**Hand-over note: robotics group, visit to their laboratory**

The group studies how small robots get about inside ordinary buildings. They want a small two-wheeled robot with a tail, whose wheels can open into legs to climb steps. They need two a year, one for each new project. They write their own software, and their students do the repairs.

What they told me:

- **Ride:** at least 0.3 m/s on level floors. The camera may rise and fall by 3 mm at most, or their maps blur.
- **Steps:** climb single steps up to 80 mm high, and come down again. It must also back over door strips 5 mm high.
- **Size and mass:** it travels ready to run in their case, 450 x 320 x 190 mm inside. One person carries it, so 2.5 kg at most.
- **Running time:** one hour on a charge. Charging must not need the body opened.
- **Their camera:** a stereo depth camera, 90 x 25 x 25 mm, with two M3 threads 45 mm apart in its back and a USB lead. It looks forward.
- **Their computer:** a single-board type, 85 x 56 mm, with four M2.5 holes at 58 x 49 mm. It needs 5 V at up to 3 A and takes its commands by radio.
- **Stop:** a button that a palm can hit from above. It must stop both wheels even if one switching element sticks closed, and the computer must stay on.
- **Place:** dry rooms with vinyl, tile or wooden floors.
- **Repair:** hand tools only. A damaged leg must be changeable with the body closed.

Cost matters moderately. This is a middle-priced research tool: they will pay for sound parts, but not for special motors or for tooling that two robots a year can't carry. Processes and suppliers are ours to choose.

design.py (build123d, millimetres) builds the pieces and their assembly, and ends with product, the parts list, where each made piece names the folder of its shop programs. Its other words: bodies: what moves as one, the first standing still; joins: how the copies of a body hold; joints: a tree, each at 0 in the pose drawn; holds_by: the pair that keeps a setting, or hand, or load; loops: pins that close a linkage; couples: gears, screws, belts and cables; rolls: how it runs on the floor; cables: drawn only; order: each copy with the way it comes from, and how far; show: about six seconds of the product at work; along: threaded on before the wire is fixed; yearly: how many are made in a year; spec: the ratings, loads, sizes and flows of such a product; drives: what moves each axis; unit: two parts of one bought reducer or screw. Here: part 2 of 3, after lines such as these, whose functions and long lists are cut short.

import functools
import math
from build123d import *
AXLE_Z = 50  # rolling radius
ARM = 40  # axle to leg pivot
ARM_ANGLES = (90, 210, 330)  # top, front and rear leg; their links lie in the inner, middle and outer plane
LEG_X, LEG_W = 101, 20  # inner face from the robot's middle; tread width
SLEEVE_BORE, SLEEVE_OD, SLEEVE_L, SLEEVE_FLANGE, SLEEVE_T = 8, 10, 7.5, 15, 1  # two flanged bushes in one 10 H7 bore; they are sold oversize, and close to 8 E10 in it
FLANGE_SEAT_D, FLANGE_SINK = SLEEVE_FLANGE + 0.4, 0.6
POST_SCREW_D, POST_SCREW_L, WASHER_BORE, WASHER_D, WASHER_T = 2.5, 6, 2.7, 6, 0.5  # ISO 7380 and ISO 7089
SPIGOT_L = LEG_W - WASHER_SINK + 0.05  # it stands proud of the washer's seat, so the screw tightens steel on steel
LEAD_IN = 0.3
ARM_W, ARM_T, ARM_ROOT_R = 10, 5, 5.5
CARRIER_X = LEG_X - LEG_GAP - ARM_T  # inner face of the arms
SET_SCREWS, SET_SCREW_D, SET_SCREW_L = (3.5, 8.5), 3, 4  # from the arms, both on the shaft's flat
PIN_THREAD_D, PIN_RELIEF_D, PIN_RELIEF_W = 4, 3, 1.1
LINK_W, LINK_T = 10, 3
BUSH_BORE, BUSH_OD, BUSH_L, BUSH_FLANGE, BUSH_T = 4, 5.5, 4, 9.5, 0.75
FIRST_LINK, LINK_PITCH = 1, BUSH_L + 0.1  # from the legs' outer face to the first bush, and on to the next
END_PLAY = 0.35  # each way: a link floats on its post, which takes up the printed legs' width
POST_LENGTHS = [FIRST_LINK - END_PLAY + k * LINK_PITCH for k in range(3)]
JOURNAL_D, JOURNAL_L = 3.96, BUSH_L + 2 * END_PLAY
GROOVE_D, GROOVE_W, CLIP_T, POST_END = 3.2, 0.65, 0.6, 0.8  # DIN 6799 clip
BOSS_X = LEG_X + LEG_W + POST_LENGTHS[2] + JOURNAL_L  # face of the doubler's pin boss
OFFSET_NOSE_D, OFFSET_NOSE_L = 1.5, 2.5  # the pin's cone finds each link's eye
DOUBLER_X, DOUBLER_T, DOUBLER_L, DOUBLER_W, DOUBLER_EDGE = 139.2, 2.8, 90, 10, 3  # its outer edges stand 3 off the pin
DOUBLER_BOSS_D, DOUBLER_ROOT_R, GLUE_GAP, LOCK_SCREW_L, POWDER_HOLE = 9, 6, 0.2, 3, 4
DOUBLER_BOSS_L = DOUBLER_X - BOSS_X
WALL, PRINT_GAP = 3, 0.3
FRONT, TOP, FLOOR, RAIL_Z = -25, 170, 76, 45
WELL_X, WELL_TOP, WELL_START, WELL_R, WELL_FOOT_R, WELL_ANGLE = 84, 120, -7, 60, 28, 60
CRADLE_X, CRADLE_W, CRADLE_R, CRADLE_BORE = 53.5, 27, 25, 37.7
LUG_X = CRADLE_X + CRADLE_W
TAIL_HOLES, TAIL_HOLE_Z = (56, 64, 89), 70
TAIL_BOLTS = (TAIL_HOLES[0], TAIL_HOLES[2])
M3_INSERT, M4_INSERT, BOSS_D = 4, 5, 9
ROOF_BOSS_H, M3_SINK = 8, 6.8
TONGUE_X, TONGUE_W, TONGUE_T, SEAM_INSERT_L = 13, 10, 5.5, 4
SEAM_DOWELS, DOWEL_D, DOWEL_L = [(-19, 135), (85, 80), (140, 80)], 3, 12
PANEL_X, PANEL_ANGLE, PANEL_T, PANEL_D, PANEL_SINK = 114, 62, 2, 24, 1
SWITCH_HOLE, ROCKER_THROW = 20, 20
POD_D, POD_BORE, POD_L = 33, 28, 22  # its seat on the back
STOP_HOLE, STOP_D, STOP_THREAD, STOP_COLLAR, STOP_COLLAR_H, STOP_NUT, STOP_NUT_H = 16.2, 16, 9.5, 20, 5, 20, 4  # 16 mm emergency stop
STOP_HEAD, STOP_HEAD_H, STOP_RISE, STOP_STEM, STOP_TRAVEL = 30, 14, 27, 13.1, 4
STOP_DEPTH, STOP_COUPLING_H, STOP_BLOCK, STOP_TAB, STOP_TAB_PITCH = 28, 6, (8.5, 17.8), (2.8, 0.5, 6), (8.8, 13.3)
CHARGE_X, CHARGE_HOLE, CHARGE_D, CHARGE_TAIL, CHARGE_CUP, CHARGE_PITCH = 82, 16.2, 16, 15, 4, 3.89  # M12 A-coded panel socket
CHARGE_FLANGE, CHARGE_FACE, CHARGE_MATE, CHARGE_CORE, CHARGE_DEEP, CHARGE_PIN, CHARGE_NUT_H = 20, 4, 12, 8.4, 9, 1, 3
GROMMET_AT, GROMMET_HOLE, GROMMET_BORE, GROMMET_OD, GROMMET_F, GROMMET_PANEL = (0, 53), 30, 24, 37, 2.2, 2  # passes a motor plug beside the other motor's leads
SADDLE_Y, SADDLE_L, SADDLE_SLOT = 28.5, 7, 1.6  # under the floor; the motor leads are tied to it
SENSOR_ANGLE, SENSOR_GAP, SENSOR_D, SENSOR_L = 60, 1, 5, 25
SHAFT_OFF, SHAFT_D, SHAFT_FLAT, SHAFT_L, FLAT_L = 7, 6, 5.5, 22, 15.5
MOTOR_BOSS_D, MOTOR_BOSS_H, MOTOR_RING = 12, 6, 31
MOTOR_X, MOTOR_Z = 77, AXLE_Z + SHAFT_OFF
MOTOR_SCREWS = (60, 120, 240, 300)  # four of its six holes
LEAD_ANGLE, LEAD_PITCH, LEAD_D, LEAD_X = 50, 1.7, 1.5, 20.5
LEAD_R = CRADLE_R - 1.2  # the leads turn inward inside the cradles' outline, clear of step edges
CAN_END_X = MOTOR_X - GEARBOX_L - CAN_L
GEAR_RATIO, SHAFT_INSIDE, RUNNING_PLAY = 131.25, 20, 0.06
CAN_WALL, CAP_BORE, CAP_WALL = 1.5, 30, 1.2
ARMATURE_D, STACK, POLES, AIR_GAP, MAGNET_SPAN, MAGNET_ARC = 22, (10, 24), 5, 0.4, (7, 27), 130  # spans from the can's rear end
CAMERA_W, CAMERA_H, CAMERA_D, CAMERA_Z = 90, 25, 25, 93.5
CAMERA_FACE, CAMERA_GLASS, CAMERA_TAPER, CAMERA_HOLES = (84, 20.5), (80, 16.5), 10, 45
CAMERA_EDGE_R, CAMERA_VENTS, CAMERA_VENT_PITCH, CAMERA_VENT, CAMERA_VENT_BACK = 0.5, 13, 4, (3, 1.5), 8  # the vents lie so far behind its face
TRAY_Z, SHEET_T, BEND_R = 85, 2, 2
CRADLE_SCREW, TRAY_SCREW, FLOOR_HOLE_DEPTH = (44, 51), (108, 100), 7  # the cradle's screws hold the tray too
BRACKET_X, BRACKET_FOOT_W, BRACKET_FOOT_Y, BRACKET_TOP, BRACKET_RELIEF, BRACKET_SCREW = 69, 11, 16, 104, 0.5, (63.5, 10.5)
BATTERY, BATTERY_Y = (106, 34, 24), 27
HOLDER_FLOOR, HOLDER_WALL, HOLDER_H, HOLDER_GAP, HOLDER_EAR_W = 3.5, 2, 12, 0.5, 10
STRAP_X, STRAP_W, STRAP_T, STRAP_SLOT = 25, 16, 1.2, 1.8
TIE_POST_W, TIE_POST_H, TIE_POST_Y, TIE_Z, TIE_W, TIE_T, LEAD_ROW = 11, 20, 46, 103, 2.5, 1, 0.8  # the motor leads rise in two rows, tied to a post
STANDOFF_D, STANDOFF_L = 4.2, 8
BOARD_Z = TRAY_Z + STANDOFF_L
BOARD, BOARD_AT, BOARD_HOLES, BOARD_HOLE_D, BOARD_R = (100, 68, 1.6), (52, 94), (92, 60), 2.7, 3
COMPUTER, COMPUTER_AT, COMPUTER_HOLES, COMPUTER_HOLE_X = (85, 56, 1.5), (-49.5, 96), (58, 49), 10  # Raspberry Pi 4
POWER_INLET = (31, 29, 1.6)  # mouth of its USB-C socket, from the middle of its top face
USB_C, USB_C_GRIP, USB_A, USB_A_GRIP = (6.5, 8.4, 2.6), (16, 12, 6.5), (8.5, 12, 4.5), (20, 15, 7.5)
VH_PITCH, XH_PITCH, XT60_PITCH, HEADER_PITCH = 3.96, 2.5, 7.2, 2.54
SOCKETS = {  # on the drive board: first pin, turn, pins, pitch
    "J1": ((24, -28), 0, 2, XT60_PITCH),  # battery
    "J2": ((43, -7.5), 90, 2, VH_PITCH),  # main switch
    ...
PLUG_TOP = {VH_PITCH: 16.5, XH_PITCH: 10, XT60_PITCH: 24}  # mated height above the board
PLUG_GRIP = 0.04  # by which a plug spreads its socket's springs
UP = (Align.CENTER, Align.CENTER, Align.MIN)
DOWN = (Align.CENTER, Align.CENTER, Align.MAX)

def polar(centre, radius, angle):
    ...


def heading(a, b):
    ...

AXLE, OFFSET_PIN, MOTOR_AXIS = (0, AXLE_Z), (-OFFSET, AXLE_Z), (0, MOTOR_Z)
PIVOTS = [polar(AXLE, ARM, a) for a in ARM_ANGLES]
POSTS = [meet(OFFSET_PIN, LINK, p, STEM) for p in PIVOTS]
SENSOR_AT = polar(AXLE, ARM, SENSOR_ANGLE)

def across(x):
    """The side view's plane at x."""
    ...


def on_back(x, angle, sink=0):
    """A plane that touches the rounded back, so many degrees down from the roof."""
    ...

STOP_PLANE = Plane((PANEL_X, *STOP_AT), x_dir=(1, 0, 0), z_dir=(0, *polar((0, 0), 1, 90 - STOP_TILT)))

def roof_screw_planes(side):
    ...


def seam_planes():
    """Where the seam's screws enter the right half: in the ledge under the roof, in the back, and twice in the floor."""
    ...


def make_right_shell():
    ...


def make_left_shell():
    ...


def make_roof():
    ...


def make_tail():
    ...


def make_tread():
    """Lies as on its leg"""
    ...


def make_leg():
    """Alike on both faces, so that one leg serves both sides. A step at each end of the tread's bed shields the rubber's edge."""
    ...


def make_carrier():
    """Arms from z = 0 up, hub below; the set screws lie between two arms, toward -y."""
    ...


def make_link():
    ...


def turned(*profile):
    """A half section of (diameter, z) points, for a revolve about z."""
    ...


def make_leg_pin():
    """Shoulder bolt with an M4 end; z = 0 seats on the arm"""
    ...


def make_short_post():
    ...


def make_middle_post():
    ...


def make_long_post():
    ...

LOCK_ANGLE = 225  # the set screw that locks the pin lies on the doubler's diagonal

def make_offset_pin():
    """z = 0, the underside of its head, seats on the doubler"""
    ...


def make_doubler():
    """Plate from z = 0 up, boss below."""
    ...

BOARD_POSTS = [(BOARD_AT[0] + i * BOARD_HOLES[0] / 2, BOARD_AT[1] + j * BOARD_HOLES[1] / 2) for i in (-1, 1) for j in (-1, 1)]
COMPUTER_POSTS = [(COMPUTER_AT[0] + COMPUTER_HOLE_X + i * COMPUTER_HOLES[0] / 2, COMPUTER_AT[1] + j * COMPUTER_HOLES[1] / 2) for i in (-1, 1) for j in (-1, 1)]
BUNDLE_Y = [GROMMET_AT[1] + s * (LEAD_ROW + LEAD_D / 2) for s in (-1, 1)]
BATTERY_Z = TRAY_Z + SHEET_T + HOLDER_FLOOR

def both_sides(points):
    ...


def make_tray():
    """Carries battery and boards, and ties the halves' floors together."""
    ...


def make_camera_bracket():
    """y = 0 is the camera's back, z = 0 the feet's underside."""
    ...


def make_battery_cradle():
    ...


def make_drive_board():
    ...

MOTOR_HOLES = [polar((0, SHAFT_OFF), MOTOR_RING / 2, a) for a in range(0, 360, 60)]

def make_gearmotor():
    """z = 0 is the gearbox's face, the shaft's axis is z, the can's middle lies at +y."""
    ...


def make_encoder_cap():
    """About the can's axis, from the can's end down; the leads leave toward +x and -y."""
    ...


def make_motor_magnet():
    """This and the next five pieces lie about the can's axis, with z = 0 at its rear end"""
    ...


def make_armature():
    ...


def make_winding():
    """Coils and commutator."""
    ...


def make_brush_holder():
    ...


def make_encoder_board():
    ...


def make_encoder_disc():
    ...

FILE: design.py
def make_motor_shaft():
    with BuildPart() as shaft:
        with Locations((0, 0, SHAFT_L)):
            Cylinder(SHAFT_D / 2, SHAFT_L + SHAFT_INSIDE, align=DOWN)
        chamfer(shaft.edges().group_by(Axis.Z)[-1], 0.5)
        with Locations((0, SHAFT_D / 2 - SHAFT_FLAT, SHAFT_L)):
            Box(SHAFT_D, SHAFT_D, FLAT_L, align=(Align.CENTER, Align.MAX, Align.MAX), mode=Mode.SUBTRACT)
    return shaft.part


def make_camera():
    """z = 0 is its back, and it looks along +z."""
    shoulder = CAMERA_D - CAMERA_TAPER
    with BuildPart() as camera:
        with BuildSketch():
            SlotOverall(CAMERA_W, CAMERA_H)
        extrude(amount=shoulder)
        for z, size in ((shoulder, (CAMERA_W, CAMERA_H)), (CAMERA_D, CAMERA_FACE)):
            with BuildSketch(Plane.XY.offset(z)):
                SlotOverall(*size)
        loft(ruled=True)
        fillet(camera.edges().group_by(Axis.Z)[-1], CAMERA_EDGE_R)
        with BuildSketch(Plane.XY.offset(CAMERA_D)):
            SlotOverall(*CAMERA_GLASS)
        extrude(amount=-1.2, mode=Mode.SUBTRACT)
        for side, count, length in ((1, CAMERA_VENTS, CAMERA_VENT[0]), (-1, 1, CAMERA_VENTS * CAMERA_VENT_PITCH)):  # a row of vents above, one slot below
            with BuildSketch(Plane((0, side * CAMERA_H / 2, CAMERA_D - CAMERA_VENT_BACK), x_dir=(1, 0, 0), z_dir=(0, side, 0))):
                with GridLocations(CAMERA_VENT_PITCH, 0, count, 1):
                    SlotOverall(length, CAMERA_VENT[1])
            extrude(amount=-CAMERA_VENT[1], mode=Mode.SUBTRACT)
        with GridLocations(CAMERA_HOLES, 0, 2, 1):
            Cylinder(1.5, 3.6, align=UP, mode=Mode.SUBTRACT)
        with Locations((-CAMERA_W / 2, 0, 8)):
            Box(14, *USB_C[1:], mode=Mode.SUBTRACT)  # USB-C socket
    return camera.part


def make_camera_glass():
    with BuildPart() as glass:
        with BuildSketch(Plane.XY.offset(CAMERA_D - 1.2)):
            SlotOverall(*CAMERA_GLASS)
        extrude(amount=1)
    return glass.part


def make_computer():
    with BuildPart() as computer:
        with BuildSketch():
            RectangleRounded(*COMPUTER[:2], 3)
            with Locations((COMPUTER_HOLE_X, 0)), GridLocations(*COMPUTER_HOLES, 2, 2):
                Circle(BOARD_HOLE_D / 2, mode=Mode.SUBTRACT)
        extrude(amount=COMPUTER[2])
        with Locations((0, 0, COMPUTER[2])):
            with Locations((-3, -4)):
                Box(10, 14, 1, align=UP)  # memory
            with Locations((16.5, 25), (3, 25)):
                Box(8, 7, 3, align=UP)  # video sockets
            with Locations(POWER_INLET):
                Box(9, 7.5, 2 * POWER_INLET[2], align=(Align.CENTER, Align.MAX, Align.CENTER))
                Box(USB_C[1], 14, USB_C[2], mode=Mode.SUBTRACT)
    return computer.part


def make_computer_ports():
    """Two double USB sockets and the network socket."""
    with BuildPart() as ports:
        for y, wide, deep, high in ((19, 14.5, 17, 16), (1, 14.5, 17, 16), (-17.5, 16, 21, 13.5)):
            with Locations((0, y)):
                Box(deep, wide, high, align=(Align.MIN, Align.CENTER, Align.MIN))
        with Locations((3, 0)):
            Box(12, 40, 1, align=(Align.MIN, Align.CENTER, Align.MIN))
        with Locations(*[(0, y, z) for y in (19, 1) for z in (4, 12)]):
            Box(18, *USB_A[1:], mode=Mode.SUBTRACT)
        with Locations((0, -17.5, 7)):
            Box(26, 12, 8, mode=Mode.SUBTRACT)
    return ports.part


def make_computer_sink():
    with BuildPart() as sink:
        Box(15, 15, 9, align=UP)
        with Locations((0, 0, 4)), GridLocations(2.8, 0, 5, 1):
            Box(1.8, 15, 5, align=UP, mode=Mode.SUBTRACT)
    return sink.part


def make_computer_header():
    with BuildPart() as header:
        Box(20 * HEADER_PITCH, 2 * HEADER_PITCH, 2.5, align=UP)
        with GridLocations(HEADER_PITCH, HEADER_PITCH, 20, 2):
            Box(0.64, 0.64, 8.5, align=UP)
    return header.part


def make_battery():
    with BuildPart() as pack:
        Box(*BATTERY, align=UP)
        fillet(pack.edges(), 2)
    return pack.part


def make_strap():
    high = BATTERY[2] + HOLDER_FLOOR - STRAP_SLOT
    with BuildPart() as strap:
        with BuildSketch(across(0)):
            with Locations((0, BATTERY[2] - high / 2)):
                RectangleRounded(BATTERY[1] + 2 * STRAP_T, high + 2 * STRAP_T, STRAP_T + 0.1)
                Rectangle(BATTERY[1], high, mode=Mode.SUBTRACT)
        extrude(amount=STRAP_W / 2, both=True)
    return strap.part


def make_cable_tie():
    """Round the post and the leads; y = 0 is the post's front."""
    inside = (TIE_POST_W, BUNDLE_Y[1] - TIE_POST_Y)
    with BuildPart() as tie:
        with BuildSketch():
            with Locations((0, inside[1] / 2)):
                RectangleRounded(inside[0] + 2 * TIE_T, inside[1] + 2 * TIE_T, TIE_T + 0.1)
                Rectangle(*inside, mode=Mode.SUBTRACT)
        extrude(amount=TIE_W / 2, both=True)
        with Locations((inside[0] / 2, inside[1] / 2)):
            Box(3.6, 5, 4.7, align=(Align.MIN, Align.CENTER, Align.CENTER))
    return tie.part


def make_usb_plug(tongue, body):
    """The tongue (length, width, height) points to +x, the grip lies behind it."""
    with BuildPart() as plug:
        Box(*body, align=(Align.MAX, Align.CENTER, Align.CENTER))
        fillet(plug.edges().filter_by(Axis.X), 2)
        Box(tongue[0], tongue[1] + PLUG_GRIP, tongue[2] + PLUG_GRIP, align=(Align.MIN, Align.CENTER, Align.CENTER))
    return plug.part


def connector_size(pins, pitch):
    return (pins - 1) * pitch + {VH_PITCH: 3.9, XH_PITCH: 4.9, XT60_PITCH: 8.4}[pitch], {VH_PITCH: 7.4, XH_PITCH: 5.7, XT60_PITCH: 8.2}[pitch]


def make_socket(pins, pitch):
    """Shrouded upright header with a key slot, about the middle of its pins."""
    length, width = connector_size(pins, pitch)
    with BuildPart() as socket:
        Box(length, width, 0.6 * PLUG_TOP[pitch], align=UP)
        with Locations((0, 0, 2)):
            Box(length - 1.6, width - 1.6, PLUG_TOP[pitch], align=UP, mode=Mode.SUBTRACT)
            Box(2, width, PLUG_TOP[pitch], align=(Align.CENTER, Align.MIN, Align.MIN), mode=Mode.SUBTRACT)
    return socket.part


def make_plug(pins, pitch):
    length, width = connector_size(pins, pitch)
    with BuildPart() as plug:
        with Locations((0, 0, 2)):
            Box(length - 1.6 + PLUG_GRIP, width - 1.6 + PLUG_GRIP, PLUG_TOP[pitch] - 2, align=UP)
            Box(1.8, width / 2, PLUG_TOP[pitch] - 2, align=(Align.CENTER, Align.MIN, Align.MIN))  # key
        with Locations((0, 0, PLUG_TOP[pitch])):
            Box(length, width, 0.3 * PLUG_TOP[pitch], align=DOWN)
    return plug.part


def make_index_sensor():
    with BuildPart() as sensor:
        Cylinder(SENSOR_D / 2, SENSOR_L, align=DOWN)
        chamfer(sensor.edges().filter_by(GeomType.CIRCLE), LEAD_IN)
    return sensor.part


def make_stop_body():
    """This and the next three pieces: z = 0 is the panel's front."""
    with BuildPart() as body:
        Cylinder(STOP_COLLAR / 2, STOP_COLLAR_H, align=UP)
        fillet(body.edges().group_by(Axis.Z)[-1], 1.2)
        Cylinder(STOP_D / 2, STOP_THREAD, align=DOWN)
        with Locations((0, 0, STOP_COLLAR_H)):
            Hole(STOP_STEM / 2 + 0.15, STOP_TRAVEL + 1)
    return body.part


def make_stop_head():
    with BuildPart() as head:
        with Locations((0, 0, STOP_RISE)):
            Cylinder(STOP_HEAD / 2, STOP_HEAD_H, align=DOWN)
            fillet(head.edges().group_by(Axis.Z)[-1], STOP_HEAD_H / 2)
            fillet(head.edges().group_by(Axis.Z)[0], 1.5)
            Cylinder(STOP_STEM / 2, STOP_RISE - STOP_COLLAR_H + 0.8, align=DOWN)
    return head.part


def make_stop_nut():
    with BuildPart() as nut:
        with BuildSketch(Plane.XY.offset(-PANEL_T)):
            Circle(STOP_NUT / 2)
            Circle(STOP_D / 2, mode=Mode.SUBTRACT)
            with PolarLocations(STOP_NUT / 2, 12):
                Circle(1, mode=Mode.SUBTRACT)
        extrude(amount=-STOP_NUT_H)
    return nut.part


def make_stop_contacts():
    with BuildPart() as contacts:
        with Locations((0, 0, -STOP_THREAD)):
            Box(STOP_COLLAR, STOP_COLLAR, STOP_COUPLING_H, align=DOWN)
            fillet(contacts.edges().filter_by(Axis.Z), 2)
            with GridLocations(STOP_TAB_PITCH[0], 0, 2, 1):
                Box(*STOP_BLOCK, STOP_DEPTH - STOP_THREAD, align=DOWN)
        with Locations((0, 0, -STOP_DEPTH)), GridLocations(*STOP_TAB_PITCH, 2, 2):
            Box(*STOP_TAB, align=DOWN)
    return contacts.part


def make_switch_body():
    r = SWITCH_HOLE / 2 - 0.15
    with BuildPart() as body:
        Cylinder(11.5, 2, align=UP)
        fillet(body.edges().group_by(Axis.Z)[-1], 1)
        Cylinder(r, 14, align=DOWN)
        with BuildSketch(Plane.XZ):  # sprung wings
            with BuildLine():
                Polyline((r - 1, -0.8), (r + 0.15, -0.8), (r + 0.15, -PANEL_T), (r + 0.9, -PANEL_T - 0.4), (r - 0.2, -13), (r - 1, -13), close=True)
            make_face()
            mirror(about=Plane.YZ)
        extrude(amount=1, both=True)
        Sphere(8.5, mode=Mode.SUBTRACT)
        with Locations((0, 0, -13.5)), GridLocations(0, 7, 1, 2):
            Box(4.8, 0.8, 8.5, align=DOWN)
    return body.part


def make_switch_rocker():
    with BuildPart() as rocker:
        Sphere(8.3)
        with Locations((0, 0, -4)):
            Box(20, 20, 10, align=DOWN, mode=Mode.SUBTRACT)
        for tilt, edge in ((ROCKER_THROW, Align.MIN), (0, Align.MAX)):
            with Locations(Location((0, 0, 1.8), (tilt, 0, 0))):
                Box(25, 25, 17, align=(Align.CENTER, edge, Align.MIN), mode=Mode.SUBTRACT)
    return rocker.part


def make_charge_shell():
    """This and the next two pieces: z = 0 is the panel's front."""
    with BuildPart() as shell:
        Cylinder(CHARGE_FLANGE / 2, CHARGE_FACE, align=UP)
        chamfer(shell.edges().group_by(Axis.Z)[-1], 0.4)
        Cylinder(CHARGE_D / 2, CHARGE_TAIL, align=DOWN)
        Hole(CHARGE_MATE / 2)
    return shell.part


def make_charge_insert():
    with BuildPart() as insert:
        with Locations((0, 0, -CHARGE_TAIL)):
            Cylinder(CHARGE_MATE / 2, CHARGE_TAIL + CHARGE_FACE - CHARGE_DEEP, align=UP)
            Cylinder(CHARGE_CORE / 2, CHARGE_TAIL + CHARGE_FACE - 0.5, align=UP)
        with Locations((0, CHARGE_CORE / 2, CHARGE_FACE)):
            Box(0.9, 0.7, CHARGE_DEEP, align=DOWN, mode=Mode.SUBTRACT)  # keyway
        with GridLocations(CHARGE_PITCH, CHARGE_PITCH, 2, 2):
            Hole(CHARGE_PIN / 2 + 0.2)
    return insert.part


def make_charge_contacts():
    with BuildPart() as contacts:
        with Locations((0, 0, CHARGE_FACE - 0.8)), GridLocations(CHARGE_PITCH, CHARGE_PITCH, 2, 2):
            Cylinder(CHARGE_PIN / 2 + 0.2, CHARGE_FACE - 0.8 + CHARGE_TAIL + CHARGE_CUP, align=DOWN)
            Hole(CHARGE_PIN / 2, CHARGE_DEEP)
    return contacts.part


def make_grommet():
    with BuildPart() as grommet:
        with Locations((0, 0, -GROMMET_F), (0, 0, GROMMET_PANEL)):
            Cylinder(GROMMET_OD / 2, GROMMET_F, align=UP)
        fillet(grommet.edges().filter_by(GeomType.CIRCLE), 0.8)
        Cylinder(GROMMET_HOLE / 2, GROMMET_PANEL, align=UP)
        Hole(GROMMET_BORE / 2)
    return grommet.part


# ---------------------------------------------------------------- standard parts


def ring(bore, outside, length, align=UP):
    with BuildPart() as part:
        Cylinder(outside / 2, length, align=align)
        Hole(bore / 2)
    return part.part


def flanged_bush(bore, outside, length, flange, thick):
    """z = 0 is the flange's underside."""
    end = thick - length
    with BuildPart() as bush:
        revolve(turned((bore, end), (outside - 0.6, end), (outside, end + 0.5), (outside, 0), (flange, 0), (flange, thick), (bore + 2 * LEAD_IN, thick), (bore, thick - LEAD_IN)), Axis.Z)
    return bush.part


def make_bush():
    return flanged_bush(BUSH_BORE, BUSH_OD, BUSH_L, BUSH_FLANGE, BUSH_T)


def make_sleeve():
    return flanged_bush(SLEEVE_BORE, SLEEVE_OD, SLEEVE_L, SLEEVE_FLANGE, SLEEVE_T)


def make_clip():
    """DIN 6799, open toward +x."""
    with BuildPart() as clip:
        with BuildSketch():
            Circle(3.5)
            Circle(GROOVE_D / 2, mode=Mode.SUBTRACT)
            Polygon((0, -1.35), (1.4, -1.35), (3.5, -2.2), (3.5, 2.2), (1.4, 1.35), (0, 1.35), align=None, mode=Mode.SUBTRACT)
        extrude(amount=CLIP_T)
    return clip.part


def screw(d, length, head, key, key_depth):
    """head: its half section as (diameter, z) from the shank outward and up."""
    with BuildPart() as part:
        revolve(turned((0, -length), (0.77 * d, -length), (d, 0.12 * d - length), *head, (0, head[-1][1])), Axis.Z)
        with BuildSketch(Plane.XY.offset(head[-1][1])):
            RegularPolygon(key / 2, 6, major_radius=False)
        extrude(amount=-key_depth, mode=Mode.SUBTRACT)
    return part.part


def make_cap_screw(d, length):
    return screw(d, length, [(d, 0), (1.8 * d, 0), (1.8 * d, 0.9 * d), (1.62 * d, d)], 0.8 * d, 0.55 * d)


def make_button_screw(d, length):
    return screw(d, length, [(d, 0), (1.9 * d, 0), (1.9 * d, 0.1 * d), (1.6 * d, 0.35 * d), (0.95 * d, 0.55 * d)], {2.5: 1.5, 3: 2, 4: 2.5}[d], d / 3)


def make_sunk_screw(length):
    return screw(3, length, [(3, -1.86), (6.72, 0)], 2, 1.3)


def make_set_screw(length):
    return screw(SET_SCREW_D, length, [(SET_SCREW_D, 0)], 1.5, 1.5)


def make_nut(d, flats, high):
    with BuildPart() as nut:
        with BuildSketch():
            RegularPolygon(flats / 2, 6, major_radius=False)
        extrude(amount=high)
        Hole(d / 2)
    return nut.part


def make_dowel():
    with BuildPart() as dowel:
        Cylinder(DOWEL_D / 2, DOWEL_L, align=UP)
        chamfer(dowel.edges().filter_by(GeomType.CIRCLE), LEAD_IN)
    return dowel.part


# ---------------------------------------------------------------- places

SIDES = (-1, 1)  # left and right as seen from the front; odd copies of a pair are on the left
LEGS = [(s, k) for s in SIDES for k in range(3)]
LEG_OUT = LEG_X + LEG_W
LEG_MID = LEG_X + LEG_W / 2
BOARD_TOP = BOARD_Z + BOARD[2]
COMPUTER_TOP = BOARD_Z + COMPUTER[2]
PORTS_X = COMPUTER_AT[0] - COMPUTER[0] / 2 - 2
HEADER_AT = (COMPUTER_AT[0] + COMPUTER_HOLE_X, COMPUTER_AT[1] - COMPUTER_HOLES[1] / 2)
POWER_PLUG_AT = Vector(*COMPUTER_AT, COMPUTER_TOP) + Vector(POWER_INLET)
USB_PLUG_AT, SERIAL_PLUG_AT = [Vector(PORTS_X, COMPUTER_AT[1] + y, COMPUTER_TOP + 12) for y in (1, 19)]
SWITCH_PLANE, CHARGE_PLANE = [on_back(x, PANEL_ANGLE, PANEL_SINK) for x in (-PANEL_X, CHARGE_X)]
SADDLE_TOP = FLOOR - SADDLE_SLOT
SUNK = M3_SINK / 2 - 3.36  # a countersunk head lies so far under its face
LOCK_WAY = Vector(0, *polar((0, 0), 1, LOCK_ANGLE))
SENSOR_TIP = CARRIER_X - SENSOR_GAP
CAMERA_BACK = FRONT + CAMERA_D


def outward(side, x, at, angle=0):
    """At x from the middle and (y, z) = at: the piece's z points outward, its x along angle."""
    return Plane((side * x, *at), x_dir=(0, *polar((0, 0), 1, angle)), z_dir=(side, 0, 0)).location


def upright(side, x, at):
    """As outward, with the piece's y up."""
    return outward(side, x, at, 0 if side > 0 else 180)


def leg_place(side, k):
    return outward(1, side * LEG_MID, PIVOTS[k], heading(PIVOTS[k], POSTS[k]))


def link_x(k):
    """Outer face of the link in plane k."""
    return LEG_OUT + POST_LENGTHS[k] + END_PLAY + BUSH_L - BUSH_T


def socket_place(ref):
    (x, y), turn, pins, pitch = SOCKETS[ref]
    return Pos(BOARD_AT[0] + x, BOARD_AT[1] + y, BOARD_TOP) * Rot(0, 0, turn) * Pos((pins - 1) * pitch / 2, 0)


def plug_top(ref, pin, above=0):
    """Where the wire of that pin (from 0) leaves its plug."""
    _, _, pins, pitch = SOCKETS[ref]
    return tuple((socket_place(ref) * Pos((pin - (pins - 1) / 2) * pitch, 0, PLUG_TOP[pitch] + above)).position)


if __name__ == "__main__":
    leg, link, bush, clip, carrier = make_leg(), make_link(), make_bush(), make_clip(), make_carrier()
    tread, leg_pin, offset_pin, doubler = make_tread(), make_leg_pin(), make_offset_pin(), make_doubler()
    posts = make_short_post(), make_middle_post(), make_long_post()
    sleeve, post_washer, post_screw = make_sleeve(), ring(WASHER_BORE, WASHER_D, WASHER_T), make_button_screw(POST_SCREW_D, POST_SCREW_L)
    motor, cap, shaft, sensor, strap = make_gearmotor(), make_encoder_cap(), make_motor_shaft(), make_index_sensor(), make_strap()
    magnet, armature, winding, brushes, encoder, disc = make_motor_magnet(), make_armature(), make_winding(), make_brush_holder(), make_encoder_board(), make_encoder_disc()
    can_ends = [upright(s, CAN_END_X, MOTOR_AXIS) for s in SIDES]
    m3x5, m3x6, sunk_screw, set_screw, lock_screw = make_button_screw(3, 5), make_button_screw(3, 6), make_sunk_screw(8), make_set_screw(SET_SCREW_L), make_set_screw(LOCK_SCREW_L)
    tail_bolt, board_screw, cradle_screw = make_button_screw(4, 35), make_cap_screw(2.5, 6), make_button_screw(3, 10)
    insert, seam_insert, tail_insert = ring(3, M3_INSERT, 6, DOWN), ring(3, M3_INSERT, SEAM_INSERT_L, DOWN), ring(4, M4_INSERT, 8, DOWN)
    sensor_nut, dowel, standoff, tie = make_nut(SENSOR_D, 8, 2.5), make_dowel(), ring(2.5, STANDOFF_D, STANDOFF_L), make_cable_tie()
    usb_c, usb_a = make_usb_plug(USB_C, USB_C_GRIP), make_usb_plug(USB_A, USB_A_GRIP)
    roof_planes = [p for s in SIDES for p in roof_screw_planes(s)]
    camera_place = Pos(0, CAMERA_BACK, CAMERA_Z) * Rot(90, 0, 0)

    assembly = Compound(children=[
        Location() * make_left_shell(),  # Left shell-1
        Location() * make_right_shell(),  # Right shell-1
        Location() * make_roof(),  # Roof-1
        Location() * make_tail(),  # Tail-1
        *[upright(s, MOTOR_X, AXLE) * motor for s in SIDES],  # Gearmotor
        *[end * Rot(0, 0, a - MAGNET_ARC / 2) * magnet for end in can_ends for a in (0, 180)],  # Motor magnet
        *[end * armature for end in can_ends],  # Armature
        *[end * winding for end in can_ends],  # Winding
        *[end * brushes for end in can_ends],  # Brush holder
        *[end * encoder for end in can_ends],  # Encoder board
        *[end * disc for end in can_ends],  # Encoder disc
        *[end * cap for end in can_ends],  # Encoder cap
        *[upright(s, MOTOR_X, AXLE) * shaft for s in SIDES],  # Motor shaft
        *[outward(s, LUG_X, polar(MOTOR_AXIS, MOTOR_RING / 2, a)) * m3x6 for s in SIDES for a in MOTOR_SCREWS],  # Motor screw
        *[upright(s, CARRIER_X, AXLE) * carrier for s in SIDES],  # Carrier
        *[Pos(s * (CARRIER_X - x), 0, AXLE_Z + SHAFT_D / 2 - SHAFT_FLAT - SET_SCREW_L) * Rot(180, 0, 0) * set_screw for s in SIDES for x in SET_SCREWS],  # Set screw
        *[leg_place(s, k) * leg for s, k in LEGS],  # Leg
        *[leg_place(s, k) * tread for s, k in LEGS],  # Tread
        *[outward(-s, -LEG_X - FLANGE_SINK, PIVOTS[k]) * sleeve for s, k in LEGS],  # Inner sleeve
        *[outward(s, LEG_OUT - FLANGE_SINK, PIVOTS[k]) * sleeve for s, k in LEGS],  # Outer sleeve
        *[outward(s, CARRIER_X + ARM_T, PIVOTS[k]) * leg_pin for s, k in LEGS],  # Leg pin
        *[outward(s, LEG_OUT, POSTS[0]) * posts[0] for s in SIDES],  # Short post
        *[outward(s, LEG_OUT, POSTS[1]) * posts[1] for s in SIDES],  # Middle post
        *[outward(s, LEG_OUT, POSTS[2]) * posts[2] for s in SIDES],  # Long post
        *[outward(-s, SPIGOT_L - LEG_OUT, POSTS[k]) * post_washer for s, k in LEGS],  # Post washer
        *[outward(-s, SPIGOT_L + WASHER_T - LEG_OUT, POSTS[k]) * post_screw for s, k in LEGS],  # Post screw
        *[outward(s, link_x(k) - LINK_T, OFFSET_PIN, heading(OFFSET_PIN, POSTS[k])) * link for s, k in LEGS],  # Link
        *[outward(s, link_x(k), at) * bush for s, k in LEGS for at in (OFFSET_PIN, POSTS[k])],  # Bush
        *[outward(s, LEG_OUT + POST_LENGTHS[k] + JOURNAL_L, POSTS[k], heading(POSTS[k], OFFSET_PIN)) * clip for s, k in LEGS],  # Post clip
        *[outward(s, DOUBLER_X, OFFSET_PIN, 0 if s > 0 else 90) * doubler for s in SIDES],  # Doubler
        *[outward(s, DOUBLER_X + DOUBLER_T, OFFSET_PIN) * offset_pin for s in SIDES],  # Offset pin
        *[Plane((s * (BOSS_X + DOUBLER_BOSS_L / 2), *OFFSET_PIN), z_dir=LOCK_WAY).offset(JOURNAL_D / 2 + LOCK_SCREW_L).location * lock_screw for s in SIDES],  # Lock screw
        *[outward(s, SENSOR_TIP, SENSOR_AT) * sensor for s in SIDES],  # Index sensor
        *[outward(s, x, SENSOR_AT) * sensor_nut for s in SIDES for x in (WELL_X, WELL_X - WALL - 2.5)],  # Sensor nut
        *[outward(s, CRADLE_X, (y, TAIL_HOLE_Z)) * tail_insert for s in SIDES for y in TAIL_BOLTS],  # Tail insert

        *[outward(s, LUG_X, (y, TAIL_HOLE_Z)) * tail_bolt for s in SIDES for y in TAIL_BOLTS],  # Tail bolt
        *[outward(1, -DOWEL_L / 2, at) * dowel for at in SEAM_DOWELS],  # Seam dowel
        *[p.offset(-WALL).location * seam_insert for p in seam_planes()],  # Seam insert
        *[p.offset(-SUNK).location * sunk_screw for p in seam_planes()],  # Seam bolt
        *[p.offset(-WALL).location * insert for p in roof_planes],  # Roof insert
        *[p.offset(-SUNK).location * sunk_screw for p in roof_planes],  # Roof screw
        *[Pos(s * x, y, TRAY_Z) * insert for s in SIDES for x, y in (CRADLE_SCREW, TRAY_SCREW, BRACKET_SCREW)],  # Floor insert
        *[Pos(*at, TRAY_Z + SHEET_T) * m3x6 for screw_at in (BRACKET_SCREW, TRAY_SCREW) for at in both_sides([screw_at])],  # Floor screw
        camera_place * make_camera(),  # Camera-1
        camera_place * make_camera_glass(),  # Camera glass-1
        Pos(0, CAMERA_BACK, TRAY_Z) * make_camera_bracket(),  # Camera bracket-1
        *[Pos(s * CAMERA_HOLES / 2, CAMERA_BACK + SHEET_T, CAMERA_Z) * Rot(-90, 0, 0) * m3x5 for s in SIDES],  # Camera screw
        Pos(-CAMERA_W / 2, CAMERA_BACK - 8, CAMERA_Z) * Rot(90, 0, 0) * usb_c,  # Camera plug-1
        Pos(USB_PLUG_AT) * usb_a,  # USB plug-1
        Pos(SERIAL_PLUG_AT) * usb_a,  # Serial plug-1
        Pos(POWER_PLUG_AT) * Rot(0, 0, -90) * usb_c,  # Power plug-1
        Pos(0, 0, TRAY_Z) * make_tray(),  # Tray-1
        *[Pos(*at, TRAY_Z) * standoff for at in BOARD_POSTS + COMPUTER_POSTS],  # Standoff
        *[Pos(*at, z) * board_screw for places, z in ((BOARD_POSTS, BOARD_TOP), (COMPUTER_POSTS, COMPUTER_TOP)) for at in places],  # Board screw
        Pos(0, BATTERY_Y, TRAY_Z + SHEET_T) * make_battery_cradle(),  # Battery cradle-1
        *[Pos(*at, BATTERY_Z) * cradle_screw for at in both_sides([CRADLE_SCREW])],  # Cradle screw
        Pos(0, BATTERY_Y, BATTERY_Z) * make_battery(),  # Battery-1
        *[Pos(s * STRAP_X, BATTERY_Y, BATTERY_Z) * strap for s in SIDES],  # Battery strap
        Pos(0, TIE_POST_Y, TIE_Z) * tie,  # Cable tie-1
        Pos(0, SADDLE_Y, SADDLE_TOP) * Rot(-90, 0, 0) * tie,  # Cable tie-2
        Pos(*COMPUTER_AT, BOARD_Z) * make_computer(),  # Computer-1
        Pos(PORTS_X, COMPUTER_AT[1], COMPUTER_TOP) * make_computer_ports(),  # Computer ports-1
        Pos(COMPUTER_AT[0] + 13, COMPUTER_AT[1] - 4, COMPUTER_TOP) * make_computer_sink(),  # Computer sink-1
        Pos(*HEADER_AT, COMPUTER_TOP) * make_computer_header(),  # Computer header-1
        Pos(*BOARD_AT, BOARD_Z) * make_drive_board(),  # Drive board-1
        socket_place("J1") * make_socket(2, XT60_PITCH),  # Battery socket-1
        socket_place("J1") * make_plug(2, XT60_PITCH),  # Battery plug-1
        socket_place("J2") * make_socket(2, VH_PITCH),  # Switch socket-1
        socket_place("J2") * make_plug(2, VH_PITCH),  # Switch plug-1
        *[socket_place(ref) * make_socket(2, XH_PITCH) for ref in ("J3", "J11")],  # Stop socket
        *[socket_place(ref) * make_plug(2, XH_PITCH) for ref in ("J3", "J11")],  # Stop plug
        *[socket_place(ref) * make_socket(6, VH_PITCH) for ref in ("J4", "J5")],  # Motor socket
        *[socket_place(ref) * make_plug(6, VH_PITCH) for ref in ("J4", "J5")],  # Motor plug
        socket_place("J6") * make_socket(5, VH_PITCH),  # Computer socket-1
        socket_place("J6") * make_plug(5, VH_PITCH),  # Computer plug-1
        *[socket_place(ref) * make_socket(3, XH_PITCH) for ref in ("J7", "J8")],  # Sensor socket
        *[socket_place(ref) * make_plug(3, XH_PITCH) for ref in ("J7", "J8")],  # Sensor plug
        socket_place("J9") * make_socket(2, XH_PITCH),  # Thermistor socket-1
        socket_place("J9") * make_plug(2, XH_PITCH),  # Thermistor plug-1
        socket_place("J10") * make_socket(4, XH_PITCH),  # Charge socket-1
        socket_place("J10") * make_plug(4, XH_PITCH),  # Charge plug-1
        CHARGE_PLANE.location * make_charge_shell(),  # Inlet shell-1
        CHARGE_PLANE.location * make_charge_insert(),  # Inlet insert-1
        CHARGE_PLANE.location * make_charge_contacts(),  # Inlet contacts-1
        CHARGE_PLANE.offset(-PANEL_T - CHARGE_NUT_H).location * make_nut(CHARGE_D, 19, CHARGE_NUT_H),  # Inlet nut-1
        Pos(*GROMMET_AT, FLOOR) * make_grommet(),  # Grommet-1
        STOP_PLANE.location * make_stop_body(),  # Stop body-1
        STOP_PLANE.location * make_stop_head(),  # Stop head-1
        STOP_PLANE.location * make_stop_nut(),  # Stop nut-1
        STOP_PLANE.location * make_stop_contacts(),  # Stop contacts-1
        SWITCH_PLANE.location * make_switch_body(),  # Switch body-1
        SWITCH_PLANE.location * make_switch_rocker(),  # Switch rocker-1
    ])


# ---------------------------------------------------------------- product


def copies(name, count, first=1):
    return [f"{name}-{i}" for i in range(first, first + count)]


def nth(name, index, each=1):
    """The copies of a piece that belong to that side or leg (from 0)."""
    return copies(name, each, index * each + 1)


def lead(d, finish, *corners):
    """A cable along straight runs, bent at each corner with a radius of a little over three diameters."""
    points = [Vector(c) for c in corners]
    ways = [(b - a).normalized() for a, b in zip(points, points[1:])]
    through = [(points[0], ways[0])]
    for corner, before, after in zip(points[1:], ways, ways[1:]):
        radius, turn = 3.3 * d, math.radians(before.get_angle(after))
        reach, inward = radius * math.tan(turn / 2), (after - before).normalized()
        through += [(corner - before * reach, before), (corner + inward * radius * (1 / math.cos(turn / 2) - 1), (before + after).normalized()), (corner + after * reach, after)]
    through.append((points[-1], ways[-1]))
    return {"d": d, "finish": finish, "through": [["frame", [round(v, 2) for v in p], [round(v, 3) for v in w]] for p, w in through]}


def into_plug(ref, pin, height):
    x, y, z = plug_top(ref, pin)
    return (x, y, height), (x, y, z)


def motor_wire(side, pin):
    """From the encoder cap in to the middle, up between the caps, back under the saddle, and up through grommet and tray to the drive board."""
    along = (pin - 2.5) * LEAD_PITCH
    out, down = polar((0, 0), 1, -LEAD_ANGLE), polar((0, 0), 1, -LEAD_ANGLE - 90)
    root, tip = [(side * LEAD_X, side * (r * out[0] + along * down[0]), MOTOR_Z + r * out[1] + along * down[1]) for r in (math.sqrt((CAP_BORE / 2) ** 2 - along**2), LEAD_R)]
    x, y = GROMMET_AT[0] + along, GROMMET_AT[1] + side * LEAD_ROW
    row = SADDLE_TOP - (y - TIE_POST_Y)
    height = 127 - 5 * side - along
    return lead(LEAD_D, WIRE_COLOURS[pin] + " plastic", root, tip, (x, *tip[1:]), (x, 15 + 4 * side, row), (x, y, row), (x, y, height), *into_plug("J4" if side < 0 else "J5", pin, height))


def charge_wire(pin):
    """From a solder cup of the inlet to the drive board; two poles share the minus, two the plus."""
    x, y = polar((0, 0), CHARGE_PITCH / math.sqrt(2), 135 + 90 * pin)
    cup, bend = [CHARGE_PLANE.from_local_coords((x, y, -CHARGE_TAIL - CHARGE_CUP - z)) for z in (0, 10 + y)]
    height = 122 - y
    return lead(LEAD_D, ("black", "red")[pin // 2] + " plastic", cup, bend, (plug_top("J10", pin)[0] + 12, bend.Y, height), *into_plug("J10", pin, height))


def stop_wire(ref, pin):
    """From a tab of that socket's break contact forward over the floor, then up and across to the drive board."""
    contact, start, height = {"J3": (1, 120, 122), "J11": (-1, 112, 116)}[ref]
    side, y = (1, -1)[pin], start + 4 * pin
    tab, bend = [STOP_PLANE.from_local_coords((contact * STOP_TAB_PITCH[0] / 2, side * STOP_TAB_PITCH[1] / 2, -STOP_DEPTH - STOP_TAB[2] - z)) for z in (0, 4)]
    return lead(LEAD_D, "yellow plastic", tab, bend, (bend.X, y, bend.Z), (bend.X, y, height), *into_plug(ref, pin, height))


WIRE_COLOURS = ("red", "black", "green", "blue", "yellow", "white")  # motor +, motor -, encoder ground, 5 V, A, B
SIDE_NAMES, LEG_NAMES, POST_NAMES = ("left", "right"), ("top", "front", "rear"), ("Short post", "Middle post", "Long post")
MOTOR_NAME = "gear motor 37 mm, 12 V, with 131:1 spur gearbox, 80 rpm, 1.77 N m and 5 A at stall, 64-count encoder"
ROTOR_PARTS, CASE_PARTS = ("Armature", "Winding", "Encoder disc"), ("Gearmotor", "Brush holder", "Encoder board", "Encoder cap")
INLET_NAME = "charge inlet: panel socket M12, A-coded, 4 poles, front mount, 4 A"
INLET_PARTS = ["Inlet shell-1", "Inlet insert-1", "Inlet contacts-1"]
CAMERA_NAME = "stereo depth camera D435, 90 x 25 x 25, USB-C, 5 V 2 W"
COMPUTER_NAME = "single-board computer Raspberry Pi 4 with heat sink and Wi-Fi, 5 V 5 W"
STOP_NAME = "emergency stop button 16 mm, 30 mm head, twist release, 2 NC"
SLEEVE_NAME = "flanged plain bush 8 x 10 x 7.5, flange 15, plastic"
SWITCH_NAME = "main rocker switch, snap-in, 20 mm round, on-off, 10 A"
CONNECTORS = {
    "Battery": ("XT60 connector, plug and board socket, 30 A", "yellow", 3.5),
    "Switch": ("JST VH connector, 2 pins, plug and header, 10 A", "white", 0.7),
    "Stop": ("JST XH connector, 2 pins, plug and header, 3 A", "white", 0.3),
    "Motor": ("JST VH connector, 6 pins, plug and header, 10 A", "white", 1.8),
    "Computer": ("JST VH connector, 5 pins, plug and header, 10 A", "white", 1.5),
    "Sensor": ("JST XH connector, 3 pins, plug and header, 3 A", "white", 0.4),
    "Thermistor": ("JST XH connector, 2 pins, plug and header, 3 A", "black", 0.3),
    "Charge": ("JST XH connector, 4 pins, plug and header, 3 A", "white", 0.5),
}
CONNECTOR_COPIES = [(name, i + 1) for name in CONNECTORS for i in range(2 if name in ("Stop", "Motor", "Sensor") else 1)]


def made(folder, material, finish):
    return {"folder": folder, "material": material, "finish": finish}


def unit(name, material, finish, grams, **more):
    return {"bought": name, "material": material, "finish": finish, "grams": grams, **more}


def thread(male, d, pitch, start, end):
    return {"male": male, "d": d, "pitch": pitch, "from": list(start), "to": list(end)}


def put(names, way=None, travel=None, **more):
    step = {"put": [names] if isinstance(names, str) else list(names), **more}
    return {**step, "from": list(way), "travel": travel} if way else step


def leg_steps(i):
    """One leg with its tread, sleeves, post and link, built aside."""
    s, k = LEGS[i]
    out, inward = (s, 0, 0), (-s, 0, 0)
    link = [put(nth("Link", i)), put(nth("Bush", i, 2), out, 6)]
    screw_and_washer = [put(nth("Post screw", i)), put(nth("Post washer", i), out, 8)]
    return [
        put(nth("Leg", i)), put(nth("Tread", i), out, 22),  # the tread slides on from the side, and thin glue is wicked in under it
        put(nth("Inner sleeve", i), inward, 12), put(nth("Outer sleeve", i), out, 12), put(nth(POST_NAMES[k], i // 3), out, 22),
        {"group": f"post screw {i + 1}", "steps": screw_and_washer}, put(f"@post screw {i + 1}", inward, 12),
        {"group": f"link {i + 1}", "steps": link}, put(f"@link {i + 1}", out, 10), put(nth("Post clip", i), (0, *polar((0, 0), 1, heading(OFFSET_PIN, POSTS[k]))), 10),
    ]


def half_steps(j):
    """One shell half with its motor and rotor."""
    s = SIDES[j]
    out, inward = (s, 0, 0), (-s, 0, 0)
    # The offset pin, waxed, goes home while the doubler's glue is wet: its head and shank hold both bores in line until the glue has cured
    pin = f"Offset pin-{j + 1}"
    frame = [put(("Left shell-1", "Right shell-1")[j]), put(nth("Doubler", j), (0, 0, -1), 100), put(pin, out, 28)]
    steps = [{"group": f"bonded frame {j + 1}", "steps": frame}, put(f"@bonded frame {j + 1}"), put(nth("Floor insert", j, 3), (0, 0, 1), 8)]
    steps += [put(name, plane.z_dir, 12) for name, plane in zip(nth("Roof insert", j, 4), roof_screw_planes(s))]
    steps += [put([f"{name}-{j + 1}" for name in (*CASE_PARTS, *ROTOR_PARTS, "Motor shaft")] + nth("Motor magnet", j, 2), inward, 100), put(nth("Motor screw", j, 4), out, 10)]
    steps += [put(nth("Index sensor", j), inward, 20), put(nth("Sensor nut", j, 2)[0], out, 14), put(nth("Sensor nut", j, 2)[1], inward, 16)]
    if s < 0:
        steps += [put(["Switch body-1", "Switch rocker-1"], SWITCH_PLANE.z_dir, 30)]
        steps += [put(name, plane.z_dir, 12) for name, plane in zip(copies("Seam insert", 4), seam_planes())]
    else:
        steps += [put(["Stop body-1", "Stop head-1"], STOP_PLANE.z_dir, 40)]
        steps += [put(name, path=[list(-back * STOP_PLANE.z_dir), [0, -45, 5], [0, 0, 90]]) for name, back in (("Stop nut-1", POD_L), ("Stop contacts-1", 3))]
        steps += [put(INLET_PARTS, CHARGE_PLANE.z_dir, 25), put("Inlet nut-1", -CHARGE_PLANE.z_dir, 20)]
    steps += [put(nth("Carrier", j), path=[[s * 17, 0, 0], [0, -80, 0]]), put(nth("Set screw", j, 2), (0, 0, -1), 10)]
    # The offset pin takes one eye at a time: it is drawn back to let each link in, the outer one first, and stays in the doubler's bore
    for k, way in ((2, (0, 0.76, -0.65)), (1, (0, 0, -1)), (0, (0, -1, 0))):
        i = 3 * j + k
        drawn_back = {pin: [s * (END_PLAY + OFFSET_NOSE_L + (k + 1) * LINK_PITCH), 0, 0]}
        steps += [{"group": f"leg {i + 1}", "steps": leg_steps(i)}, put(f"@leg {i + 1}", way, 80, aside=drawn_back), put(nth("Leg pin", i), out, 30)]
    return steps + [put(nth("Lock screw", j), LOCK_WAY, 8)]


ABOVE = (0, 0, 1)
COMPUTER_PARTS = ["Computer-1", "Computer ports-1", "Computer sink-1", "Computer header-1"]
SOCKET_COPIES, PLUG_COPIES = ([f"{name} {part}-{i}" for name, i in CONNECTOR_COPIES] for part in ("socket", "plug"))

product = {
    "name": "Cyclorotor rolling-leg robot",
    "yearly": 2,
    "pieces": {
        "Left shell": made("left_shell", "PA12", "chrome paint"),
        "Right shell": made("right_shell", "PA12", "chrome paint"),
        "Roof": made("roof", "ABS", "#2c2c2e plastic"),
        "Tail": made("tail", "PA12", "black plastic"),
        "Leg": made("leg", "PA12", "#1c1a20 plastic"),
        "Tread": made("tread", "rubber NR", "#1c1a20 rubber"),
        "Carrier": {**made("carrier", "aluminium 7075-T6", "aluminium"), "threads": [thread(False, PIN_THREAD_D, 0.7, (*at, 0), (*at, ARM_T)) for at in (polar((0, 0), ARM, a) for a in ARM_ANGLES)]},
        "Link": made("link", "aluminium 6061-T6", "aluminium"),
        "Leg pin": {**made("leg_pin", "alloy steel 42CrMo4", "nickel steel"), "threads": [thread(True, PIN_THREAD_D, 0.7, (0, 0, -ARM_T), (0, 0, -PIN_RELIEF_W))]},
        "Short post": made("short_post", "alloy steel 42CrMo4", "nickel steel"),
        "Middle post": made("middle_post", "alloy steel 42CrMo4", "nickel steel"),
        "Long post": made("long_post", "alloy steel 42CrMo4", "nickel steel"),
        "Offset pin": made("offset_pin", "alloy steel 42CrMo4", "nickel steel"),
        "Doubler": made("doubler", "aluminium 7075-T6", "aluminium"),
        "Tray": made("tray", "aluminium 5052-H32", "aluminium"),
        "Camera bracket": made("camera_bracket", "aluminium 5052-H32", "aluminium"),
        "Battery cradle": made("battery_cradle", "PA12", "black plastic"),
        "Drive board": made("drive_board", "FR4", "green plastic"),
        "Gearmotor": unit(MOTOR_NAME, "steel", "nickel steel", 118, threads=[thread(False, 3, 0.5, (*at, 0), (*at, -3)) for at in MOTOR_HOLES]),
        "Motor magnet": unit(MOTOR_NAME, "ferrite", "dark grey plastic", 13),
        "Armature": unit(MOTOR_NAME, "steel", "steel", 28),
        "Winding": unit(MOTOR_NAME, "copper", "copper", 14),
        "Brush holder": unit(MOTOR_NAME, "pa6", "black plastic", 3),
        "Encoder board": unit(MOTOR_NAME, "FR4", "green plastic", 3),
        "Encoder disc": unit(MOTOR_NAME, "ferrite", "dark grey plastic", 2),
        "Encoder cap": unit(MOTOR_NAME, "pa6", "#38383a plastic", 4),
        "Motor shaft": unit(MOTOR_NAME, "steel", "steel", 9),
        "Inner sleeve": unit(SLEEVE_NAME, "filled pa6 with solid lubricant", "dark grey plastic", 0.45),
        "Outer sleeve": unit(SLEEVE_NAME, "filled pa6 with solid lubricant", "dark grey plastic", 0.45),
        "Bush": unit("flanged plain bush 4 x 5.5 x 4, flange 9.5, plastic", "filled pa6 with solid lubricant", "light grey plastic", 0.12),
        "Camera": unit(CAMERA_NAME, "aluminium", "aluminium", 69, threads=[thread(False, 3, 0.5, (s * CAMERA_HOLES / 2, 0, 0), (s * CAMERA_HOLES / 2, 0, 3.6)) for s in SIDES]),
        "Camera glass": unit(CAMERA_NAME, "glass", "#383a46 plastic", 3),
        "Camera plug": unit("USB-C plug of a USB 3 lead", "pvc", "black plastic", 3),
        "USB plug": unit("USB-A plug of a USB 3 lead", "pvc", "black plastic", 6),
        "Serial plug": unit("USB-A plug of a USB to serial lead, 3.3 V logic", "pvc", "black plastic", 6),
        "Power plug": unit("USB-C plug of a power lead, 5 V 5 A", "pvc", "black plastic", 3),
        "Computer": unit(COMPUTER_NAME, "FR4", "green plastic", 22),
        "Computer ports": unit(COMPUTER_NAME, "steel", "steel", 20),
        "Computer sink": unit(COMPUTER_NAME, "aluminium", "aluminium", 4),
        "Computer header": unit(COMPUTER_NAME, "pa6", "black plastic", 3),
        "Battery": unit("lithium polymer pack 3S, 11.1 V, 2200 mAh, 30 C, with a balancing protection board (4.25 V and 2.8 V a cell, 20 A) in its XT60 lead, and a 10k thermistor on a 2-way lead", "plastic", "blue plastic", 185),
        "Battery strap": unit("hook-and-loop strap 16 x 200", "fabric", "black fabric", 3, flexible=True),
        "Cable tie": unit("cable tie 2.5 x 100, nylon, 80 N", "pa66", "black plastic", 0.3, flexible=True),
        "Index sensor": unit("inductive proximity sensor M5 x 0.5, range 1.5 on all metals, NPN, 10 to 30 V", "stainless steel", "stainless steel", 5, threads=[thread(True, SENSOR_D, 0.5, (0, 0, -SENSOR_L), (0, 0, 0))]),
        **{f"{name} {part}": unit(bought, "pa6", f"{colour} plastic", grams) for name, (bought, colour, grams) in CONNECTORS.items() for part in ("socket", "plug")},
        "Stop body": unit(STOP_NAME, "pa6", "black plastic", 5, threads=[thread(True, STOP_D, 1, (0, 0, -STOP_THREAD), (0, 0, 0))]),
        "Stop head": unit(STOP_NAME, "pa6", "red plastic", 6),
        "Stop nut": unit(STOP_NAME, "pa6", "grey plastic", 1.5, threads=[thread(False, STOP_D, 1, (0, 0, -PANEL_T - STOP_NUT_H), (0, 0, -PANEL_T))]),
        "Stop contacts": unit(STOP_NAME, "pa6", "grey plastic", 5),
        "Switch body": unit(SWITCH_NAME, "pa6", "black plastic", 4.1),
        "Switch rocker": unit(SWITCH_NAME, "pc", "black plastic", 1.6),
        "Inlet shell": unit(INLET_NAME, "brass, nickel plated", "nickel", 18, threads=[thread(True, CHARGE_D, 1.5, (0, 0, -CHARGE_TAIL), (0, 0, 0))]),
        "Inlet insert": unit(INLET_NAME, "pa66", "black plastic", 2),
        "Inlet contacts": unit(INLET_NAME, "brass, gold plated", "gold", 0.77),
        "Inlet nut": unit(INLET_NAME, "brass, nickel plated", "nickel", 2.8, threads=[thread(False, CHARGE_D, 1.5, (0, 0, 0), (0, 0, CHARGE_NUT_H))]),
        "Grommet": unit("rubber grommet for a 30 mm hole, 30 x 24, 2 mm panel", "rubber", "black rubber", 4.22, flexible=True),
        **{name: {"bought": size} for name, size in {
            "Motor screw": "ISO7380 M3x6", "Floor screw": "ISO7380 M3x6", "Camera screw": "ISO7380 M3x5", "Cradle screw": "ISO7380 M3x10", "Set screw": "ISO4026 M3x4",
            "Post screw": "ISO7380 M2.5x6", "Post washer": "ISO7089 M2.5", "Seam bolt": "ISO10642 M3x8", "Tail bolt": "ISO7380 M4x35", "Board screw": "ISO4762 M2.5x6", "Roof screw": "ISO10642 M3x8",
            "Lock screw": "ISO4026 M3x3", "Sensor nut": "ISO4035 M5x0.5", "Seam dowel": "ISO2338 3x12", "Post clip": "DIN6799 3.2",
            "Floor insert": "INSERT M3x6", "Roof insert": "INSERT M3x6", "Seam insert": "INSERT M3x4", "Tail insert": "INSERT M4x8", "Standoff": "STANDOFF M2.5x8"}.items()},
    },
    "bodies": {
        "frame": ["Right shell-1"], "stop button": ["Stop head-1"], "rocker": ["Switch rocker-1"],
        **{f"{side} armature": [f"{name}-{j + 1}" for name in ROTOR_PARTS] for j, side in enumerate(SIDE_NAMES)},
        **{f"{side} carrier": nth("Carrier", j) + nth("Motor shaft", j) + nth("Set screw", j, 2) + nth("Leg pin", j, 3) for j, side in enumerate(SIDE_NAMES)},
        **{f"{SIDE_NAMES[i // 3]} {LEG_NAMES[k]} leg": [f"{name}-{i + 1}" for name in ("Leg", "Tread", "Inner sleeve", "Outer sleeve", "Post washer", "Post screw", "Post clip")] + nth(POST_NAMES[k], i // 3)
           for i, (s, k) in enumerate(LEGS)},
        **{f"{SIDE_NAMES[i // 3]} {LEG_NAMES[k]} link": nth("Link", i) + nth("Bush", i, 2) for i, (s, k) in enumerate(LEGS)},
    },
    "joins": [
        *[[name, shell, "press"] for j, shell in enumerate(("Left shell-1", "Right shell-1")) for name in nth("Floor insert", j, 3) + nth("Roof insert", j, 4)],
        *[[name, "Left shell-1", "press"] for name in copies("Seam insert", 4)],
        *[[name, "Tail-1", "press"] for name in copies("Tail insert", 4)],
        ["Doubler-1", "Left shell-1", "glue"], ["Doubler-2", "Right shell-1", "glue"],
        *[[f"Tread-{i + 1}", f"Leg-{i + 1}", "glue"] for i in range(6)],
        *[[name, "Tray-1", "press"] for name in copies("Standoff", 8)],
        *[[f"{name}-{i + 1}", f"Leg-{i + 1}", "press"] for i in range(6) for name in ("Inner sleeve", "Outer sleeve")],
        *[[*nth(POST_NAMES[k], i // 3), f"Leg-{i + 1}", "press"] for i, (s, k) in enumerate(LEGS)],
        *[[name, f"Link-{i + 1}", "press"] for i in range(6) for name in nth("Bush", i, 2)],
        *[[f"Post clip-{i + 1}", *nth(POST_NAMES[k], i // 3), "snap"] for i, (s, k) in enumerate(LEGS)],
        *[[name, "Drive board-1", "solder"] for name in SOCKET_COPIES],
        *[[plug, socket, "press"] for plug, socket in zip(PLUG_COPIES, SOCKET_COPIES)],
        *[[name, held, "tie"] for name in copies("Battery strap", 2) for held in ("Battery-1", "Battery cradle-1")],
        ["Camera plug-1", "Camera-1", "press"], ["USB plug-1", "Computer ports-1", "press"], ["Serial plug-1", "Computer ports-1", "press"], ["Power plug-1", "Computer-1", "press"],
        ["Computer sink-1", "Computer-1", "glue"], ["Computer header-1", "Computer-1", "solder"], ["Switch body-1", "Left shell-1", "snap"],
        ["Inlet insert-1", "Inlet shell-1", "press"],
    ],
    "joints": [
        {"name": "stop", "type": "slide", "on": "frame", "moves": "stop button", "at": list(STOP_PLANE.origin), "axis": list(-STOP_PLANE.z_dir), "range": [0, STOP_TRAVEL],
         "holds_by": ["Stop body-1", "Stop head-1"]},
        {"name": "main switch", "type": "hinge", "on": "frame", "moves": "rocker", "at": list(SWITCH_PLANE.origin), "axis": [-1, 0, 0], "range": [0, ROCKER_THROW],
         "holds_by": ["Switch body-1", "Switch rocker-1"]},
        *[{"name": f"{side} drive", "type": "hinge", "on": "frame", "moves": f"{side} carrier", "at": [s * MOTOR_X, *AXLE], "axis": [1, 0, 0]} for s, side in zip(SIDES, SIDE_NAMES)],
        *[{"name": f"{side} motor", "type": "hinge", "on": "frame", "moves": f"{side} armature", "at": [s * CAN_END_X, *MOTOR_AXIS], "axis": [1, 0, 0]} for s, side in zip(SIDES, SIDE_NAMES)],
        *[{"name": f"{SIDE_NAMES[i // 3]} {LEG_NAMES[k]} pivot", "type": "hinge", "on": f"{SIDE_NAMES[i // 3]} carrier", "moves": f"{SIDE_NAMES[i // 3]} {LEG_NAMES[k]} leg",
           "at": [s * LEG_MID, *PIVOTS[k]], "axis": [1, 0, 0]} for i, (s, k) in enumerate(LEGS)],
        *[{"name": f"{SIDE_NAMES[i // 3]} {LEG_NAMES[k]} post", "type": "hinge", "on": f"{SIDE_NAMES[i // 3]} {LEG_NAMES[k]} leg", "moves": f"{SIDE_NAMES[i // 3]} {LEG_NAMES[k]} link",
           "at": [s * (link_x(k) - LINK_T / 2), *POSTS[k]], "axis": [1, 0, 0]} for i, (s, k) in enumerate(LEGS)],
    ],
    "loops": [{"between": [f"{SIDE_NAMES[i // 3]} {LEG_NAMES[k]} link", "frame"], "at": [s * (link_x(k) - LINK_T / 2), *OFFSET_PIN], "axis": [1, 0, 0]} for i, (s, k) in enumerate(LEGS)],
    "couples": [{"follows": f"{side} motor", "drive": f"{side} drive", "ratio": -GEAR_RATIO, "between": [f"Armature-{j + 1}", f"Motor shaft-{j + 1}"], "unit": True} for j, side in enumerate(SIDE_NAMES)],
    # At 12 V; at 11.1 V a drive gives 1.64 N m and 444 degrees a second. Lifting the robot onto a step asks 0.9 N m of each.
    "drives": [{"joint": f"{side} drive", "by": [f"Gearmotor-{j + 1}", f"Armature-{j + 1}"], "rated": 0.5, "peak": 1.77, "speed": 480, "brake": False} for j, side in enumerate(SIDE_NAMES)],
    "rolls": {"along": [0, -1, 0], "wheels": [[f"{side} drive", *nth("Tread", j, 3), *nth("Leg", j, 3)] for j, side in enumerate(SIDE_NAMES)]},
